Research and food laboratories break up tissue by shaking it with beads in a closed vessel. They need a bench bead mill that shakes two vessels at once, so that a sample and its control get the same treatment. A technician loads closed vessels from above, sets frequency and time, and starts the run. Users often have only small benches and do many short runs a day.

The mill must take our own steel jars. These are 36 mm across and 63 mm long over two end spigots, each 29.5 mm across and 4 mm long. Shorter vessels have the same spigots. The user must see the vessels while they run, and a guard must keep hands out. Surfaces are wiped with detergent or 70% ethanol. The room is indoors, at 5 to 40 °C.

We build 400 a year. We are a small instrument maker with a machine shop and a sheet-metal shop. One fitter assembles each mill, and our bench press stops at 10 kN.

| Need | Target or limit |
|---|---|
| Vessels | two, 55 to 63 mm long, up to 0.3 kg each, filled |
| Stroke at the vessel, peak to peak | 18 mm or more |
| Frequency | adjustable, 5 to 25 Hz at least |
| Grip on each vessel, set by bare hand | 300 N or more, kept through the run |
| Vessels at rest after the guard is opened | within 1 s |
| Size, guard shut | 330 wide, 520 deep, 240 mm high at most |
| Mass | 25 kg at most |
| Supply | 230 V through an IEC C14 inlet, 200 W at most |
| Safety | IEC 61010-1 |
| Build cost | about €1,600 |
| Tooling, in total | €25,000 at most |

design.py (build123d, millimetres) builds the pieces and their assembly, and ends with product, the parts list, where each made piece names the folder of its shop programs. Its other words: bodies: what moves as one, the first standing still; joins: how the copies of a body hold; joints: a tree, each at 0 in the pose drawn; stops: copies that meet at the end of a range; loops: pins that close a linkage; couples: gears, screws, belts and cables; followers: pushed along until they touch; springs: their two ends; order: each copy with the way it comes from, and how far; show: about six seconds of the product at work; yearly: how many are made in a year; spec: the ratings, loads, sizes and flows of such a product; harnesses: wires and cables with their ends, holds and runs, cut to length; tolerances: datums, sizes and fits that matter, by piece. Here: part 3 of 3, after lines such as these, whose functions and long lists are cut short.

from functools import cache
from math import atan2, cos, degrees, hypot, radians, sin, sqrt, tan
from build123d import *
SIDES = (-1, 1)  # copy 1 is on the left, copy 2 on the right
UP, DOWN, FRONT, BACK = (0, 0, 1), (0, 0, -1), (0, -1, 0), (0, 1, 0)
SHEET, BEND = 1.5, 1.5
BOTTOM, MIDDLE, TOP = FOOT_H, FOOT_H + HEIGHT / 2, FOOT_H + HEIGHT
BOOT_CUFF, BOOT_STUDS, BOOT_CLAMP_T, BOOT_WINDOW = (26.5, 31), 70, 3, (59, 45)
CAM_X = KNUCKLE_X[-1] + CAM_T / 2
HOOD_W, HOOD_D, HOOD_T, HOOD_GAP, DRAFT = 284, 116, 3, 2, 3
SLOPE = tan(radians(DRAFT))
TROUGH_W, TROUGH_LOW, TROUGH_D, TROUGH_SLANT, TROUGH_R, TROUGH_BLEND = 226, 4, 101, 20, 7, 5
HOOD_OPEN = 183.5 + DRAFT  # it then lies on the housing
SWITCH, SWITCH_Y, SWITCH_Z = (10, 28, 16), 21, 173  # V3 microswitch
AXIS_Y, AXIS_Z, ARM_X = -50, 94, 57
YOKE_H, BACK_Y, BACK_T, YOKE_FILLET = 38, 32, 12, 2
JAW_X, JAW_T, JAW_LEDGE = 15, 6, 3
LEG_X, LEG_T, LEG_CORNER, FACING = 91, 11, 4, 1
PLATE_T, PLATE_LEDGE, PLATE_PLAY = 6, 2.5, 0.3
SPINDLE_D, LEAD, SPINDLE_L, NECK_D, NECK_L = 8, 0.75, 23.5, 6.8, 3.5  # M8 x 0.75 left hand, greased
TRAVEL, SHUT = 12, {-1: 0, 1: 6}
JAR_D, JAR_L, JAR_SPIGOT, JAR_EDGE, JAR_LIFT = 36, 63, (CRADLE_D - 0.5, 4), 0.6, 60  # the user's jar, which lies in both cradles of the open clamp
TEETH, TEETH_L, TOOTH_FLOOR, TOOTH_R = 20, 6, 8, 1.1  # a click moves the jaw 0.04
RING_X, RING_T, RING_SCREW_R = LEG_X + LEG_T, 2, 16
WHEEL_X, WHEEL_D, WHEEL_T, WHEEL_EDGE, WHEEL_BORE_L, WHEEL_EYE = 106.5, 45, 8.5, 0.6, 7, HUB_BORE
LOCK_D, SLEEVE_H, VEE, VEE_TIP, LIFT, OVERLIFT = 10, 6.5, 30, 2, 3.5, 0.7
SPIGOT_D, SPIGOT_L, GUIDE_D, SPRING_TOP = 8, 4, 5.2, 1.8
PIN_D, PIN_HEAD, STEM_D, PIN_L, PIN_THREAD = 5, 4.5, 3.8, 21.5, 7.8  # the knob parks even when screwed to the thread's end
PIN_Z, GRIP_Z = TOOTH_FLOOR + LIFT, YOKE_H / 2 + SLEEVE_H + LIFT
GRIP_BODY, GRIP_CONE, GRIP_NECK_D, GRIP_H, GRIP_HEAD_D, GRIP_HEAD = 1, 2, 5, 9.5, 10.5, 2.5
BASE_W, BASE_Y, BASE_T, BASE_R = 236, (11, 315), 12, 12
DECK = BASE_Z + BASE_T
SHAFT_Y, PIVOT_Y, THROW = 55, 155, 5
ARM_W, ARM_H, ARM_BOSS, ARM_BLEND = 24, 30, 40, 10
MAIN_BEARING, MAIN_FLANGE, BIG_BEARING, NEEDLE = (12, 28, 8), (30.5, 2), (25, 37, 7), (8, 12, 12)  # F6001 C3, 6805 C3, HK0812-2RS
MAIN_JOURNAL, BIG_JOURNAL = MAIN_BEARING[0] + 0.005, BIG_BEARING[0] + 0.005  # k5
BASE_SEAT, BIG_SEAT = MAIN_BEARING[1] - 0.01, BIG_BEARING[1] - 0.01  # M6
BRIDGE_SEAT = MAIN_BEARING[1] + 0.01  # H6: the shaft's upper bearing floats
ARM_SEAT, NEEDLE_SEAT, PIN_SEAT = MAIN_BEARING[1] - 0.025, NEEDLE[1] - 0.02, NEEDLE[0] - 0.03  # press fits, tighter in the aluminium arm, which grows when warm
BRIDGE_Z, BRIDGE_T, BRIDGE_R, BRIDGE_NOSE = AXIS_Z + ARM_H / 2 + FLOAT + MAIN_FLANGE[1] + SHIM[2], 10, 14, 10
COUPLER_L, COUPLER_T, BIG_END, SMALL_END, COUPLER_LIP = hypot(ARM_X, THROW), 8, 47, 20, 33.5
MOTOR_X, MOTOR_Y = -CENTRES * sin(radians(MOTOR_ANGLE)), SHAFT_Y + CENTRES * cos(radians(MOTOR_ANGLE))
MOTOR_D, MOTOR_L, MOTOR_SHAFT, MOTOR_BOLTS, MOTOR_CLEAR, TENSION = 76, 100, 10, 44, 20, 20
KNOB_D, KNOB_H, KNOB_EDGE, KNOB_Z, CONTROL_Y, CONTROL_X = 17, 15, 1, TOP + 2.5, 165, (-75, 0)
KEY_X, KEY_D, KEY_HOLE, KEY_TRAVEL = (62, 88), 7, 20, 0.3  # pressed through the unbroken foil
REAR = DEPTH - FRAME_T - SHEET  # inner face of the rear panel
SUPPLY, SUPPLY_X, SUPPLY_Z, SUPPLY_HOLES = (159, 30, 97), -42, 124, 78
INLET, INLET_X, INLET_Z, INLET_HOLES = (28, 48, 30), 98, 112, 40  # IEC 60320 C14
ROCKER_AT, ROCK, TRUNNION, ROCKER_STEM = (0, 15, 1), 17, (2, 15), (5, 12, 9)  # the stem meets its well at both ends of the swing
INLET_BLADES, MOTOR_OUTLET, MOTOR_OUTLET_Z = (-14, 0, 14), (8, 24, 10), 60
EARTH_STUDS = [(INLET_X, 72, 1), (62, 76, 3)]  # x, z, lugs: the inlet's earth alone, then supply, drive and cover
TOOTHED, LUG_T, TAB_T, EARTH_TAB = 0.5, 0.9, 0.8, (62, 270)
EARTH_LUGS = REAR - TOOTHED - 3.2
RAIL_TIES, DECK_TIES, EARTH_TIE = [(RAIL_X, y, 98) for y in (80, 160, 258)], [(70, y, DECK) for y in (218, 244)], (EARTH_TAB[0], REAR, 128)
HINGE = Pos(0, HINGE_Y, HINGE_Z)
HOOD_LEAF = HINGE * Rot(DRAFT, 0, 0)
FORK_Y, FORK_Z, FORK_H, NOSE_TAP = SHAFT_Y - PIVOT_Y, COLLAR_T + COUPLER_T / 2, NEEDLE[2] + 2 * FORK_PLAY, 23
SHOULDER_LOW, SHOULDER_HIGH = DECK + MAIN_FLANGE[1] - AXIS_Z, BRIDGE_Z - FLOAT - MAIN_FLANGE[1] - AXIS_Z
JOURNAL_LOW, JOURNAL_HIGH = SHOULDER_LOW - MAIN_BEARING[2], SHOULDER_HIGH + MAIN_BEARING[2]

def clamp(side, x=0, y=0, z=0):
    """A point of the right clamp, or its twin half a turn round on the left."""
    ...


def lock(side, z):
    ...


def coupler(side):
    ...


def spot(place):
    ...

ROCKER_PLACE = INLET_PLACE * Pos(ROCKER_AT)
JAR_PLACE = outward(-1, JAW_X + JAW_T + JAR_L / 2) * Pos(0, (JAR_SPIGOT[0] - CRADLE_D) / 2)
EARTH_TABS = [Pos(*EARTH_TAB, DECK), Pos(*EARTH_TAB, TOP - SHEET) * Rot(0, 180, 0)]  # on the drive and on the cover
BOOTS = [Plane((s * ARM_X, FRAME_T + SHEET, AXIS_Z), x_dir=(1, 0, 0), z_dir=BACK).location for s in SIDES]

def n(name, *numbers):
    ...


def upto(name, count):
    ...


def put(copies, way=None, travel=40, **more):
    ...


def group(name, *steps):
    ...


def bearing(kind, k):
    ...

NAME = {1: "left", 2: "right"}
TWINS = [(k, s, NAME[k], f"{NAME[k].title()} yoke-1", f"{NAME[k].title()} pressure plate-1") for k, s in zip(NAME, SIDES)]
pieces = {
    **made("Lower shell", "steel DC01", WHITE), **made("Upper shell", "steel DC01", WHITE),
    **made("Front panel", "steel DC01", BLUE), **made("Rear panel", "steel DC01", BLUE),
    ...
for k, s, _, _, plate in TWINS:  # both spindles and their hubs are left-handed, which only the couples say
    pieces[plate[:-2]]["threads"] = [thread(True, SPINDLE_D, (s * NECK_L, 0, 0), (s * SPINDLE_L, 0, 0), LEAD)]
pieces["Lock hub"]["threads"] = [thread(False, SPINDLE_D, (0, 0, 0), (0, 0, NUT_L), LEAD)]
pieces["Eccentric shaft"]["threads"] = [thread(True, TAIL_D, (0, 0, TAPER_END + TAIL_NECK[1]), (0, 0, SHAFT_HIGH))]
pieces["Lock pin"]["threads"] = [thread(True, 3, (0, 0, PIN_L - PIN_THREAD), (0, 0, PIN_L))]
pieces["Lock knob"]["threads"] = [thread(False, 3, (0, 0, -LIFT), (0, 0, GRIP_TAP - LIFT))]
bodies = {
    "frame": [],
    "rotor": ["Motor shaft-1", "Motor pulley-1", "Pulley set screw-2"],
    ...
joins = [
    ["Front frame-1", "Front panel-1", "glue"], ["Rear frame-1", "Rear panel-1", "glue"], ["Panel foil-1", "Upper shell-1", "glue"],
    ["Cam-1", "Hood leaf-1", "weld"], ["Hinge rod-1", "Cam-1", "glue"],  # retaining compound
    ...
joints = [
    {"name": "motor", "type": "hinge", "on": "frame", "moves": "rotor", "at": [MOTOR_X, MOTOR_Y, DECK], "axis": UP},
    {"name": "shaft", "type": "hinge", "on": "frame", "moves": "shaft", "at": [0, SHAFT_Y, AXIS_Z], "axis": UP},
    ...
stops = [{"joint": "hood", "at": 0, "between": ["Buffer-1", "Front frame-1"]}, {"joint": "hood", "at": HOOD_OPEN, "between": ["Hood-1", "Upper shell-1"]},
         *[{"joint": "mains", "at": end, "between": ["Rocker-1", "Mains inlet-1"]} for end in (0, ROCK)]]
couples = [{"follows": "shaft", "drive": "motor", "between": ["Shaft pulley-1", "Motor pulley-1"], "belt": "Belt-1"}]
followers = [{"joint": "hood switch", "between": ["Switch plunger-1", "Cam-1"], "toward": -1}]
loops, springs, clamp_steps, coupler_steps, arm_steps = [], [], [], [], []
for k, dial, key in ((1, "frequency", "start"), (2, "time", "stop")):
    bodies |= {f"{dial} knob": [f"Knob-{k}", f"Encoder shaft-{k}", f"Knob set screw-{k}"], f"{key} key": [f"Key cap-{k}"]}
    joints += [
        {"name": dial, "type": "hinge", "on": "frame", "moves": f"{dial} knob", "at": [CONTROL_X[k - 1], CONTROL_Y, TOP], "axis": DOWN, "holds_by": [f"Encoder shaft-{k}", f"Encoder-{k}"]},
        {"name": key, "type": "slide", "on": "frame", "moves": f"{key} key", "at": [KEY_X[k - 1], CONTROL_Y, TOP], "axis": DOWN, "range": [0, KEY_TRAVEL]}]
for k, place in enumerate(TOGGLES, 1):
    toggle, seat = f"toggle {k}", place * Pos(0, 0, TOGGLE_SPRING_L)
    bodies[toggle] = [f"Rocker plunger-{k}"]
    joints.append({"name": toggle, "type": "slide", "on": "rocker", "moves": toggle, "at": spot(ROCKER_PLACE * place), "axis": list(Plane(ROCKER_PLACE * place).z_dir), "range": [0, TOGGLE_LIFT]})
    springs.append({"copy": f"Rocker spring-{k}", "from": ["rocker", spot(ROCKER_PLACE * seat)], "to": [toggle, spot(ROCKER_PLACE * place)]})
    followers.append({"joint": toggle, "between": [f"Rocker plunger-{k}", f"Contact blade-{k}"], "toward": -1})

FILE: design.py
for k, s, side, yoke_copy, plate in TWINS:
    arm_body, out, inward = f"{side} arm", (s, 0, 0), (-s, 0, 0)
    pivot_rings, ring_screws = (2 * k + 1, 2 * k + 2), n("Ring screw", 3 * k - 2, 3 * k - 1, 3 * k)
    jaw_range = [-SHUT[s], TRAVEL - SHUT[s]]
    bodies |= {
        arm_body: [f"Arm-{k}", f"Coupler pin-{k}", *n("Main bearing outer ring", *pivot_rings), yoke_copy, f"Yoke screw-{k}", f"Thrust ring-{k}", *ring_screws,
                   f"Thrust washer-{k}", f"Lock sleeve-{k}", f"Lock spring-{k}"],
        f"{side} coupler": [f"Coupler-{k}", f"Needle bearing-{k}", f"Eccentric bearing outer ring-{k}"],
        f"{side} wheel": [f"Handwheel-{k}", f"Lock hub-{k}", f"Wheel set screw-{k}"],
        f"{side} jaw": [plate, f"Stop washer-{k}", f"Stop screw-{k}"],
        f"{side} pin": [f"Lock pin-{k}", f"Lock knob-{k}"]}
    joins += [[f"Coupler pin-{k}", f"Arm-{k}", "press"], [f"Needle bearing-{k}", f"Coupler-{k}", "press"], [f"Eccentric bearing outer ring-{k}", f"Coupler-{k}", "press"],
              [f"Lock sleeve-{k}", yoke_copy, "press"], *[[c, f"Arm-{k}", "press"] for c in n("Main bearing outer ring", *pivot_rings)],
              [f"Yoke screw-{k}", f"Arm-{k}", "glue"], [f"Stop screw-{k}", plate, "glue"], [f"Wheel set screw-{k}", f"Handwheel-{k}", "glue"],
              [f"Lock knob-{k}", f"Lock pin-{k}", "glue"], *[[c, yoke_copy, "glue"] for c in ring_screws]]
    joints += [
        {"name": f"{side} swing", "type": "hinge", "on": "frame", "moves": arm_body, "at": [s * ARM_X, PIVOT_Y, AXIS_Z], "axis": UP},
        {"name": f"{side} eccentric", "type": "hinge", "on": "shaft", "moves": f"{side} coupler", "at": spot(coupler(s)), "axis": UP},
        # This range holds with the pin parked; dropped, the pin is a pawl that lets the wheel tighten only, 18 degrees a click
        {"name": f"{side} wheel", "type": "hinge", "on": arm_body, "moves": f"{side} wheel", "at": spot(clamp(s, RING_X)), "axis": inward,
         "range": [v * 360 / LEAD for v in jaw_range], "after": {"hood": HOOD_OPEN}},
        {"name": f"{side} jaw", "type": "slide", "on": arm_body, "moves": f"{side} jaw", "at": spot(clamp(s, LEG_X)), "axis": inward, "range": jaw_range},
        # The pin drops only when turned in line with the notch; the hood is opened for the hand, not for the pin
        {"name": f"{side} pin", "type": "turn-slide", "on": arm_body, "moves": f"{side} pin", "at": spot(lock(s, GRIP_Z)), "axis": UP,
         "range": {"turn": [0, 90], "slide": [-LIFT, OVERLIFT]}, "after": {"hood": HOOD_OPEN, f"{side} pin.turn": 90}}]
    loops.append({"between": [f"{side} coupler", arm_body], "at": [s * ARM_X, SHAFT_Y, AXIS_Z + s * FORK_Z], "axis": UP})
    couples.append({"follows": f"{side} jaw", "drive": f"{side} wheel", "ratio": LEAD / 360, "left": True, "between": [plate, f"Lock hub-{k}"]})
    stops += [{"joint": f"{side} jaw", "at": jaw_range[0], "between": [plate, yoke_copy]}, {"joint": f"{side} jaw", "at": jaw_range[1], "between": [f"Stop washer-{k}", f"Lock hub-{k}"]}]
    springs.append({"copy": f"Lock spring-{k}", "from": [arm_body, spot(lock(s, YOKE_H / 2 + SPRING_TOP))], "to": [f"{side} pin", spot(lock(s, PIN_Z + PIN_HEAD))]})
    springs.append({"copy": f"Boot-{k}", "from": ["frame", spot(BOOTS[k - 1])], "to": [arm_body, spot(BOOTS[k - 1] * Pos(0, 0, BOOT_CUFF[1]))]})  # a bellows
    coupler_steps += [
        group(f"{side} coupler", put(f"Coupler-{k}"), put(bearing("Eccentric", k), (0, 0, -s), 20), put(f"Needle bearing-{k}", (0, 0, -s), 20)),
        put(f"@{side} coupler", (0, 0, s), 80)]
    arm_steps += [  # the upper bearing is pressed by both rings until it meets the spacer; the arm lies on the anvil while its pin is pressed
        group(arm_body, put(f"Arm-{k}"), put(bearing("Main", pivot_rings[0]), DOWN, 20), put(f"Pivot pin-{k}", DOWN, 60), put(f"Bearing spacer-{k}", UP),
              put(bearing("Main", pivot_rings[1]), UP, 30)),
        put(f"@{arm_body}", out), put(f"Coupler pin-{k}", UP)]
    clamp_steps += [
        group(f"{side} clamp", put(yoke_copy), put(plate, path=[[-s * 28, 0, 0], [0, -60, 0]]), put(f"Lock hub-{k}", out), put(f"Stop washer-{k}", out), put(f"Stop screw-{k}", out),
              put(f"Thrust washer-{k}", out), put(f"Thrust ring-{k}", out), put(ring_screws, out), put(f"Handwheel-{k}", out), put(f"Wheel set screw-{k}", BACK),
              group(f"{side} lock", put(f"Lock pin-{k}"), put(f"Lock spring-{k}", UP), put(f"Lock sleeve-{k}", UP), put(f"Lock knob-{k}", UP)), put(f"@{side} lock", UP)),
        put(f"@{side} clamp", FRONT), put(f"Yoke screw-{k}", FRONT, 80)]

joints.append({"name": "jar", "type": "slide", "on": "left arm", "moves": "jar", "at": spot(JAR_PLACE), "axis": UP, "range": [0, JAR_LIFT], "loose": True, "after": {"hood": HOOD_OPEN}})

INLET_UNIT = ["Mains inlet-1", "Rocker-1", *upto("Rocker spring", 2), *upto("Rocker plunger", 2), *upto("Contact blade", 2)]
order = [
    put("Base plate-1"), put(bearing("Main", 1), UP), put(upto("Bumper", 2), FRONT),
    group("linkage", put("Eccentric shaft-1"), *coupler_steps, put(bearing("Main", 2), UP, 60), *arm_steps), put("@linkage", UP, 60),
    put(upto("Post", 2), UP), put(n("Drive screw", 1, 2, 3, 4), DOWN), put(upto("Shim", 2), UP), put("Bridge-1", UP, 60), put(n("Drive screw", 5, 6, 7, 8), UP),
    put("Flywheel key-1", (1, 0, 0), 10), put("Flywheel-1", UP), put("Flywheel washer-1", UP), put("Flywheel nut-1", UP),
    put(["Motor-1", "Motor shaft-1"], UP, 110), put(upto("Motor washer", 4), DOWN), put(upto("Motor screw", 4), DOWN),
    put(["Shaft pulley-1", "Motor pulley-1"], DOWN), put(upto("Pulley set screw", 2), (1, 0, 0), 20),
    put("Belt-1", in_place="wound"),  # an endless belt, laid on with the motor slid forward; the motor is then drawn back and its screws tightened
    put(upto("Damper", 4), DOWN), put(upto("Damper washer", 4), UP), put(n("Drive screw", 9, 10, 11, 12), UP),
    put("Earth washer-3", UP), put("Earth tab-1", UP), put("Earth screw-1", UP),
    group("tray", put("Lower shell-1"), put(upto("Hatch nut", 4), UP, 10)), put("@tray", DOWN, 80), put(upto("Foot", 4), DOWN),
    put(upto("Side rail", 2), UP, 80), put(n("Shell screw", 1, 2), (-1, 0, 0)), put(n("Shell screw", 3, 4), (1, 0, 0)), put(upto("Tie mount", 5), UP),
    group("front", put("Front panel-1"), put(n("Panel nut", 1, 2), UP, 10), put(n("Panel nut", 7, 8, 9), DOWN, 10), put(["Hood switch-1", "Switch plunger-1"], (1, 0, 0)),
          put(upto("Switch screw", 2), (1, 0, 0)), put(upto("Switch nut", 2), (-1, 0, 0), 10), put(upto("Boot stud", 4), FRONT, 20), put(upto("Boot", 2), BACK),
          put(upto("Boot clamp", 2), BACK), put(upto("Boot nut", 4), BACK), put("Front frame-1", FRONT)),
    put("@front", FRONT, 60), put("Rail screw-1", (-1, 0, 0)), put("Rail screw-2", (1, 0, 0)),

    group("rear", put("Rear panel-1"), put(n("Panel nut", 3, 4), UP, 10), put(n("Panel nut", 5, 6), DOWN, 10), put(upto("Earth stud", 2), BACK), put(upto("Earth washer", 2), FRONT),
          put(upto("Earth nut", 2), FRONT), put("Power supply-1", FRONT), put(upto("Supply washer", 2), BACK), put(upto("Supply screw", 2), BACK), put(INLET_UNIT, BACK, 50),
          put(upto("Inlet screw", 2), BACK), put(upto("Inlet nut", 2), FRONT), put(upto("Earth lock nut", 2), FRONT), put("Tie mount-6", FRONT, 15), put("Rear frame-1", BACK)),
    put("@rear", BACK, 60), put(n("Earth washer", 5, 6, 7, 8), DOWN, 15), put(n("Panel screw", 1, 2, 3, 4), DOWN, 15),
    put("Belt hatch-1", DOWN, 30), put(upto("Hatch screw", 4), DOWN, 15),
    group("cover", put("Upper shell-1"), put(upto("Standoff", 6), UP), put("Cover stud-1", UP), put("Panel foil-1", UP), put(upto("Grommet", 2), UP, 10),
          put("Earth washer-4", DOWN), put("Earth tab-2", DOWN), put("Earth lock nut-3", DOWN),
          group("board", put("Control board-1"), put(upto("Display", 2), UP), *[put([f"Encoder-{k}", f"Encoder shaft-{k}"], UP) for k in NAME],
                *[put([f"Key switch-{k}", f"Key cap-{k}"], UP) for k in NAME]),
          put("@board", DOWN, 120), put(upto("Board screw", 6), DOWN), put(upto("Knob", 2), UP), put(upto("Knob set screw", 2), BACK, 15)),
    put("@cover", UP, 120), put(n("Shell screw", 5, 6), (-1, 0, 0)), put(n("Shell screw", 7, 8), (1, 0, 0)), put(n("Panel screw", 5, 6), UP),
    *clamp_steps, put("Jar-1", UP, JAR_LIFT),
    # The cam is welded to its leaf and drilled before their powder coat
    group("hood", put("Hood leaf-1"), put("Cam-1", (1, 0, 0)), put(upto("Hood stud", 3), (HOOD_LEAF * Pos(0, 0, 1)).position - HINGE.position), put("Fixed leaf-1", BACK),
          put("Hinge rod-1", (-1, 0, 0), 240), put("Hinge pad-1", (0, SLOPE, -1), 15), put("Hood-1", (0, SLOPE, -1)),
          put(upto("Hood washer", 3), (0, SLOPE, -1), 15), put(upto("Hood nut", 3), (0, SLOPE, -1), 15),
          put(upto("Buffer", 2), UP, 20)),
    put("@hood", FRONT, 120), put(n("Panel screw", 7, 8, 9), UP),
]


def socket(ref):
    return {"board": "Control board-1", "ref": ref}


def terminals(copy, kind, out, **pins):
    return {"on": copy, "by": kind, "at": list(next(iter(pins.values()))), "out": list(out), "pins": {name: list(at) for name, at in pins.items()}}


RIGHT, TERMINAL_PITCH = (1, 0, 0), 9.5
TERMINAL = [(SUPPLY_X + SUPPLY[0] / 2, REAR - SUPPLY[1] / 2 - 3, SUPPLY_Z + k * TERMINAL_PITCH) for k in range(-3, 4)]
BLADE = [(INLET_X, REAR + SHEET - INLET[2] - 2, INLET_Z + z) for z in INLET_BLADES]
OUTLET = lambda y: (MOTOR_X + MOTOR_D / 2 + MOTOR_OUTLET[0] / 2, MOTOR_Y + y, DECK + MOTOR_OUTLET_Z)
CONTACT = [(CAM_X, SWITCH_Y + SWITCH[1] / 2, SWITCH_Z + z) for z in (-5, -2.5, 0)]
SERVICE = 260  # each lead to the cover has this much free, so that the cover stands on its side by the mill while they are plugged
TIES = [Pos(at) * Pos(-6.5, 0, 0) for at in RAIL_TIES] + [Pos(at) * Pos(0, 0, 6.5) for at in DECK_TIES]
tie = lambda k, along=BACK: {"tie": f"Tie mount-{k}", "at": spot(TIES[k - 1]), "along": along}
earth = lambda k, lug, out: {"on": f"Earth stud-{k}", "by": "ring M4", "at": [EARTH_STUDS[k - 1][0], EARTH_LUGS - lug * LUG_T, EARTH_STUDS[k - 1][1]], "out": out, "row": FRONT}
blade = lambda k, out: terminals(f"Earth tab-{k}", "spade 6.3", out, PE=spot(EARTH_TABS[k - 1] * Pos(0, 7 - TAB_T / 2, TOOTHED + 4)))
harnesses = [
    {"name": "Mains", "after": "Inlet nut-2",
     "ends": {"inlet": terminals("Mains inlet-1", "spade 6.3", FRONT, N=BLADE[1], L=BLADE[2]), "supply": terminals("Power supply-1", "ferrule", RIGHT, N=TERMINAL[1], L=TERMINAL[2])},
     "runs": [{"via": ["inlet", 85, "supply"], "cover": "twisted"}],
     "wires": [["L", "inlet.L", "supply.L", "0.75 mm2 brown", 0.8], ["N", "inlet.N", "supply.N", "0.75 mm2 blue", 0.8]]},
    {"name": "Earth", "after": "Inlet nut-2",
     "ends": {"inlet": terminals("Mains inlet-1", "spade 6.3", FRONT, PE=BLADE[0]), "stud": earth(1, 0, RIGHT)},
     "runs": [["inlet", 90, "stud"]], "wires": [["PE", "inlet.PE", "stud.1", "0.75 mm2 green-yellow"]]},
    {"name": "Supply earth", "after": "Inlet nut-2",
     "ends": {"supply": terminals("Power supply-1", "ferrule", RIGHT, PE=TERMINAL[0]), "stud": earth(2, 0, UP)},
     "runs": [["supply", 35, "stud"]], "wires": [["PE", "supply.PE", "stud.1", "0.75 mm2 green-yellow"]]},
    {"name": "Drive earth", "after": "Inlet nut-2", "ends": {"stud": earth(2, 1, RIGHT), "tab": blade(1, UP) | {"after": "@rear"}},
     "runs": [["stud", 110, "tab"]], "wires": [["PE", "stud.1", "tab.PE", "0.75 mm2 green-yellow"]]},
    {"name": "Cover earth", "after": "Inlet nut-2", "ends": {"stud": earth(2, 2, [0.5, 0, 0.85]), "tab": blade(2, DOWN)},
     "holds": {"tie": {"tie": "Tie mount-6", "at": [EARTH_TIE[0], REAR - 6.5, EARTH_TIE[2]], "along": UP}},
     "runs": [["stud", 45, "tie", SERVICE, [20, 275, 160], [20, 270, 100], [55, 275, 110], "tab"]], "wires": [["PE", "stud.1", "tab.PE", "0.75 mm2 green-yellow"]]},
    {"name": "24 V", "after": "@rear",
     "ends": {"supply": terminals("Power supply-1", "ferrule", RIGHT, minus=TERMINAL[5], plus=TERMINAL[6]), "board": socket("J1")}, "holds": {"tie": tie(3, DOWN)},
     "runs": [{"via": ["supply", 140, "tie", SERVICE, [105, 255, 72], [70, 255, 100], [45, 245, 130], [85, 230, 120], "board"], "cover": "twisted"}],
     "wires": [["+24V", "supply.plus", "board.1", "AWG18 red", 4.5], ["GND", "supply.minus", "board.2", "AWG18 black", 4.5]]},
    {"name": "Motor", "after": "@rear",
     "ends": {"motor": terminals("Motor-1", "lead", RIGHT, plus=OUTLET(8), minus=OUTLET(5)), "board": socket("J2")}, "holds": {"tie": tie(5, RIGHT)},
     "runs": [{"via": ["motor", 115, "tie", SERVICE, [103, 244, 90], [85, 234, 130], [35, 232, 85], [30, 228, 125], "board"], "cover": "twisted"}],
     "wires": [["MOTOR+", "motor.plus", "board.1", "AWG18 red", 4.4], ["MOTOR-", "motor.minus", "board.3", "AWG18 black", 4.4]]},
    {"name": "Tacho", "after": "@rear",
     "ends": {"motor": terminals("Motor-1", "lead", RIGHT, plus=OUTLET(-4), pulse=OUTLET(-6), minus=OUTLET(-8)), "board": socket("J4")}, "holds": {"tie": tie(4, RIGHT)},
     "runs": [{"via": ["motor", 120, "tie", SERVICE, [115, 216, 90], [60, 214, 105], [5, 216, 85], "board"], "cover": "twisted"}],
     "wires": [["+5V", "motor.plus", "board.1", "AWG24 orange", 0.01], ["TACHO", "motor.pulse", "board.2", "AWG24 white", 0.01], ["GND", "motor.minus", "board.3", "AWG24 grey", 0.01]]},
    {"name": "Hood switch", "after": "@front",
     "ends": {"switch": terminals("Hood switch-1", "lead", BACK, COM=CONTACT[0], NC=CONTACT[1], NO=CONTACT[2]), "board": socket("J3")}, "holds": {"tie1": tie(1), "tie2": tie(2)},
     "runs": [["switch", 105, "tie1", 82, "tie2", SERVICE, [122, 215, 110], [122, 215, 150], [120, 160, 150], [100, 160, 135], "board"]],
     "wires": [["+24V", "switch.COM", "board.1", "AWG22 red", 0.02], ["HOOD", "switch.NC", "board.3", "AWG22 yellow", 0.02], ["OPEN", "switch.NO", "board.4", "AWG22 violet", 0.001]]},
]


def act(name, joint, grip, at, by, *curve, source="worked"):
    return {"act": name, "joint": joint, "from": curve[0][0], "to": curve[-1][0], "grip": grip, "at": list(at), "hold": "Lower shell-1", "by": by, "curve": curve, "source": source}


USUAL, CLICK = "usual values for such a unit", 360 / TEETH
JAR_TOUCH = (LEG_X - SHUT[-1] - PLATE_T - JAW_X - JAW_T - JAR_L) * 360 / LEAD
JAR_TURN = JAR_TOUCH + 60  # past the touch, the yoke springs
CLAMPING = [["Lock hub-1", "Left pressure plate-1"], ["Left pressure plate-1", "Jar-1"], ["Jar-1", "Left yoke-1"], ["Lock hub-1", "Thrust washer-1"]]
CLICKING = [*upto("Rocker spring", 2), *[[f"Rocker plunger-{k}", f"Contact blade-{k}"] for k in (1, 2)]]
HOOD_GRIP = (0, -HOOD_GAP, TROUGH_LOW + HOOD_T / 2)  # the trough's rim, which is free below the housing
PIN_GRIP = spot(lock(-1, GRIP_Z + GRIP_H - GRIP_HEAD / 2) * Pos(0, GRIP_HEAD_D / 2))
WHEEL_GRIP = spot(clamp(-1, WHEEL_X + WHEEL_T / 2, 0, WHEEL_D / 2))
acts = [
    act("switch on", "mains", "Rocker-1", spot(ROCKER_PLACE * Pos(-7, 0, 5)), CLICKING, (0, 4.9), (6, 4.4), (ROCK / 2, 1.5), (11, -1.2), (ROCK, -1.8)),
    act("open hood", "hood", "Hood-1", HOOD_GRIP, ["weight"], (0, 2.2), (50, 3.4), (90, 2.7), (140, 0), (HOOD_OPEN, -2.4)),
    act("lift lock pin", "left pin.slide", "Lock knob-1", PIN_GRIP, ["Lock spring-1"], (-LIFT, 2), (0, 7.5), (OVERLIFT, 8.6)),
    act("turn lock pin to park it", "left pin.turn", "Lock knob-1", PIN_GRIP, ["Lock spring-1", "friction under the spring's end"], (90, 3), (45, 3), (0, 3)),
    act("lay a jar in the clamp", "jar", "Jar-1", spot(JAR_PLACE * Pos(JAR_D / 2, 0)), ["weight"], (JAR_LIFT, -3), (0, -3)),
    act("tighten handwheel", "left wheel", "Handwheel-1", WHEEL_GRIP, CLAMPING, (0, 30), (JAR_TOUCH, 30), (JAR_TURN, 1000)),
    act("turn lock pin to let it drop", "left pin.turn", "Lock knob-1", PIN_GRIP, ["Lock spring-1", "friction under the spring's end"], (0, 3), (45, 3), (90, 3)),
    act("shut hood", "hood", "Hood-1", HOOD_GRIP, ["weight"], (HOOD_OPEN, 2.4), (140, 0), (90, -2.7), (50, -3.4), (0, -2.2)),
    act("knob detent", "frequency", "Knob-1", (CONTROL_X[0] + KNOB_D / 2, CONTROL_Y, KNOB_Z + KNOB_H / 2), ["detent of the bought encoder"], (0, 3), (4, 15), (11, -8), (15, 3), source=USUAL),
    act("key press", "start", "Key cap-1", (KEY_X[0], CONTROL_Y, TOP), ["dome of the bought switch", "foil over it"], (0, 0.5), (0.15, 3), (0.25, 2.4), (KEY_TRAVEL, 4.5), source=USUAL),
    act("loosen handwheel", "left wheel", "Handwheel-1", WHEEL_GRIP, CLAMPING, (JAR_TURN, 800), (JAR_TOUCH, 30), (0, 30)),
]
spec = {
    "size": [290, 455, 210], "grams": 19700, "volts": 230, "watts": 150, "rpm": 1800, "meets": ["water", "ethanol"], "range_c": [5, 40], "acts": acts,
    "work": [{"drive": "left wheel", "by": "hand", "out": "left jaw", "travel": TRAVEL, "newtons": 500}],
    # The inertia of a clamp with a jar of 0.3 kg, 20 mm from peak to peak at 30 Hz; a strong hand on the wheel
    "loads": [{"on": yoke_copy, "newtons": 385, "way": [s, 0, 0], "at": spot(clamp(s, JAW_X + JAW_T))} for _, s, _, yoke_copy, _ in TWINS] + [{"joint": "left wheel", "newton_metres": 3}],
}


def limits(at, d, low, high):
    """A seat drawn at d, held between ISO 286 limits, in microns from the bearing's own size."""
    return {"at": list(at), "d": d, "size": [round(round(d) + v / 1000 - d, 3) for v in (low, high)]}


bands = {
    "Arm": [limits((0, 0, 0), ARM_SEAT, -31, -18),  # P6
            *[{"at": [0, FORK_Y, s * (ARM_H / 2 - 1)], "d": PIN_SEAT, "size": "H6"} for s in SIDES]],
    "Coupler": [limits((0, 0, -COUPLER_T / 2), BIG_SEAT, -20, -4)],  # M6
    "Base plate": [limits((0, SHAFT_Y, -BASE_T / 2), BASE_SEAT, -17, -4)],  # M6
    "Bridge": [limits((BRIDGE_SEAT / 2, SHAFT_Y, -BRIDGE_T / 4), BRIDGE_SEAT, 0, 13)],  # H6
    "Eccentric shaft": [*[limits((0, 0, z + MAIN_BEARING[2] / 2), MAIN_JOURNAL, 1, 9) for z in (JOURNAL_LOW, SHOULDER_HIGH)],  # k5
                        *[limits((0, s * THROW, s * FORK_Z), BIG_JOURNAL, 2, 11) for s in SIDES]],  # k5
}

product = {
    "name": "Twin-arm bead mill tissue homogenizer", "yearly": 400,
    "pieces": pieces, "bodies": bodies, "joins": joins, "joints": joints, "stops": stops, "loops": loops, "couples": couples, "springs": springs, "followers": followers,
    "order": order, "harnesses": harnesses, "spec": spec, "tolerances": {name: {"features": faces} for name, faces in bands.items()},
    "show": [{"move": {"hood": 150}, "seconds": 1}, {"move": {"left wheel": round(JAR_TOUCH / CLICK) * CLICK}, "seconds": 1}, {"move": {"left pin.turn": 90, "right pin.turn": 90}, "seconds": 0.4},
             {"move": {"left pin.slide": -LIFT, "right pin.slide": -LIFT}, "seconds": 0.2}, {"move": {"hood": 0}, "seconds": 1},
             {"move": {"mains": ROCK}, "seconds": 0.1}, {"light": True, "seconds": 0.1}, {"move": {"frequency": 120}, "seconds": 0.4},
             {"move": {"start": KEY_TRAVEL}, "seconds": 0.1}, {"move": {"start": 0}, "seconds": 0.1}, {"move": {"motor": 3456}, "seconds": 2.5, "steady": True}],
}
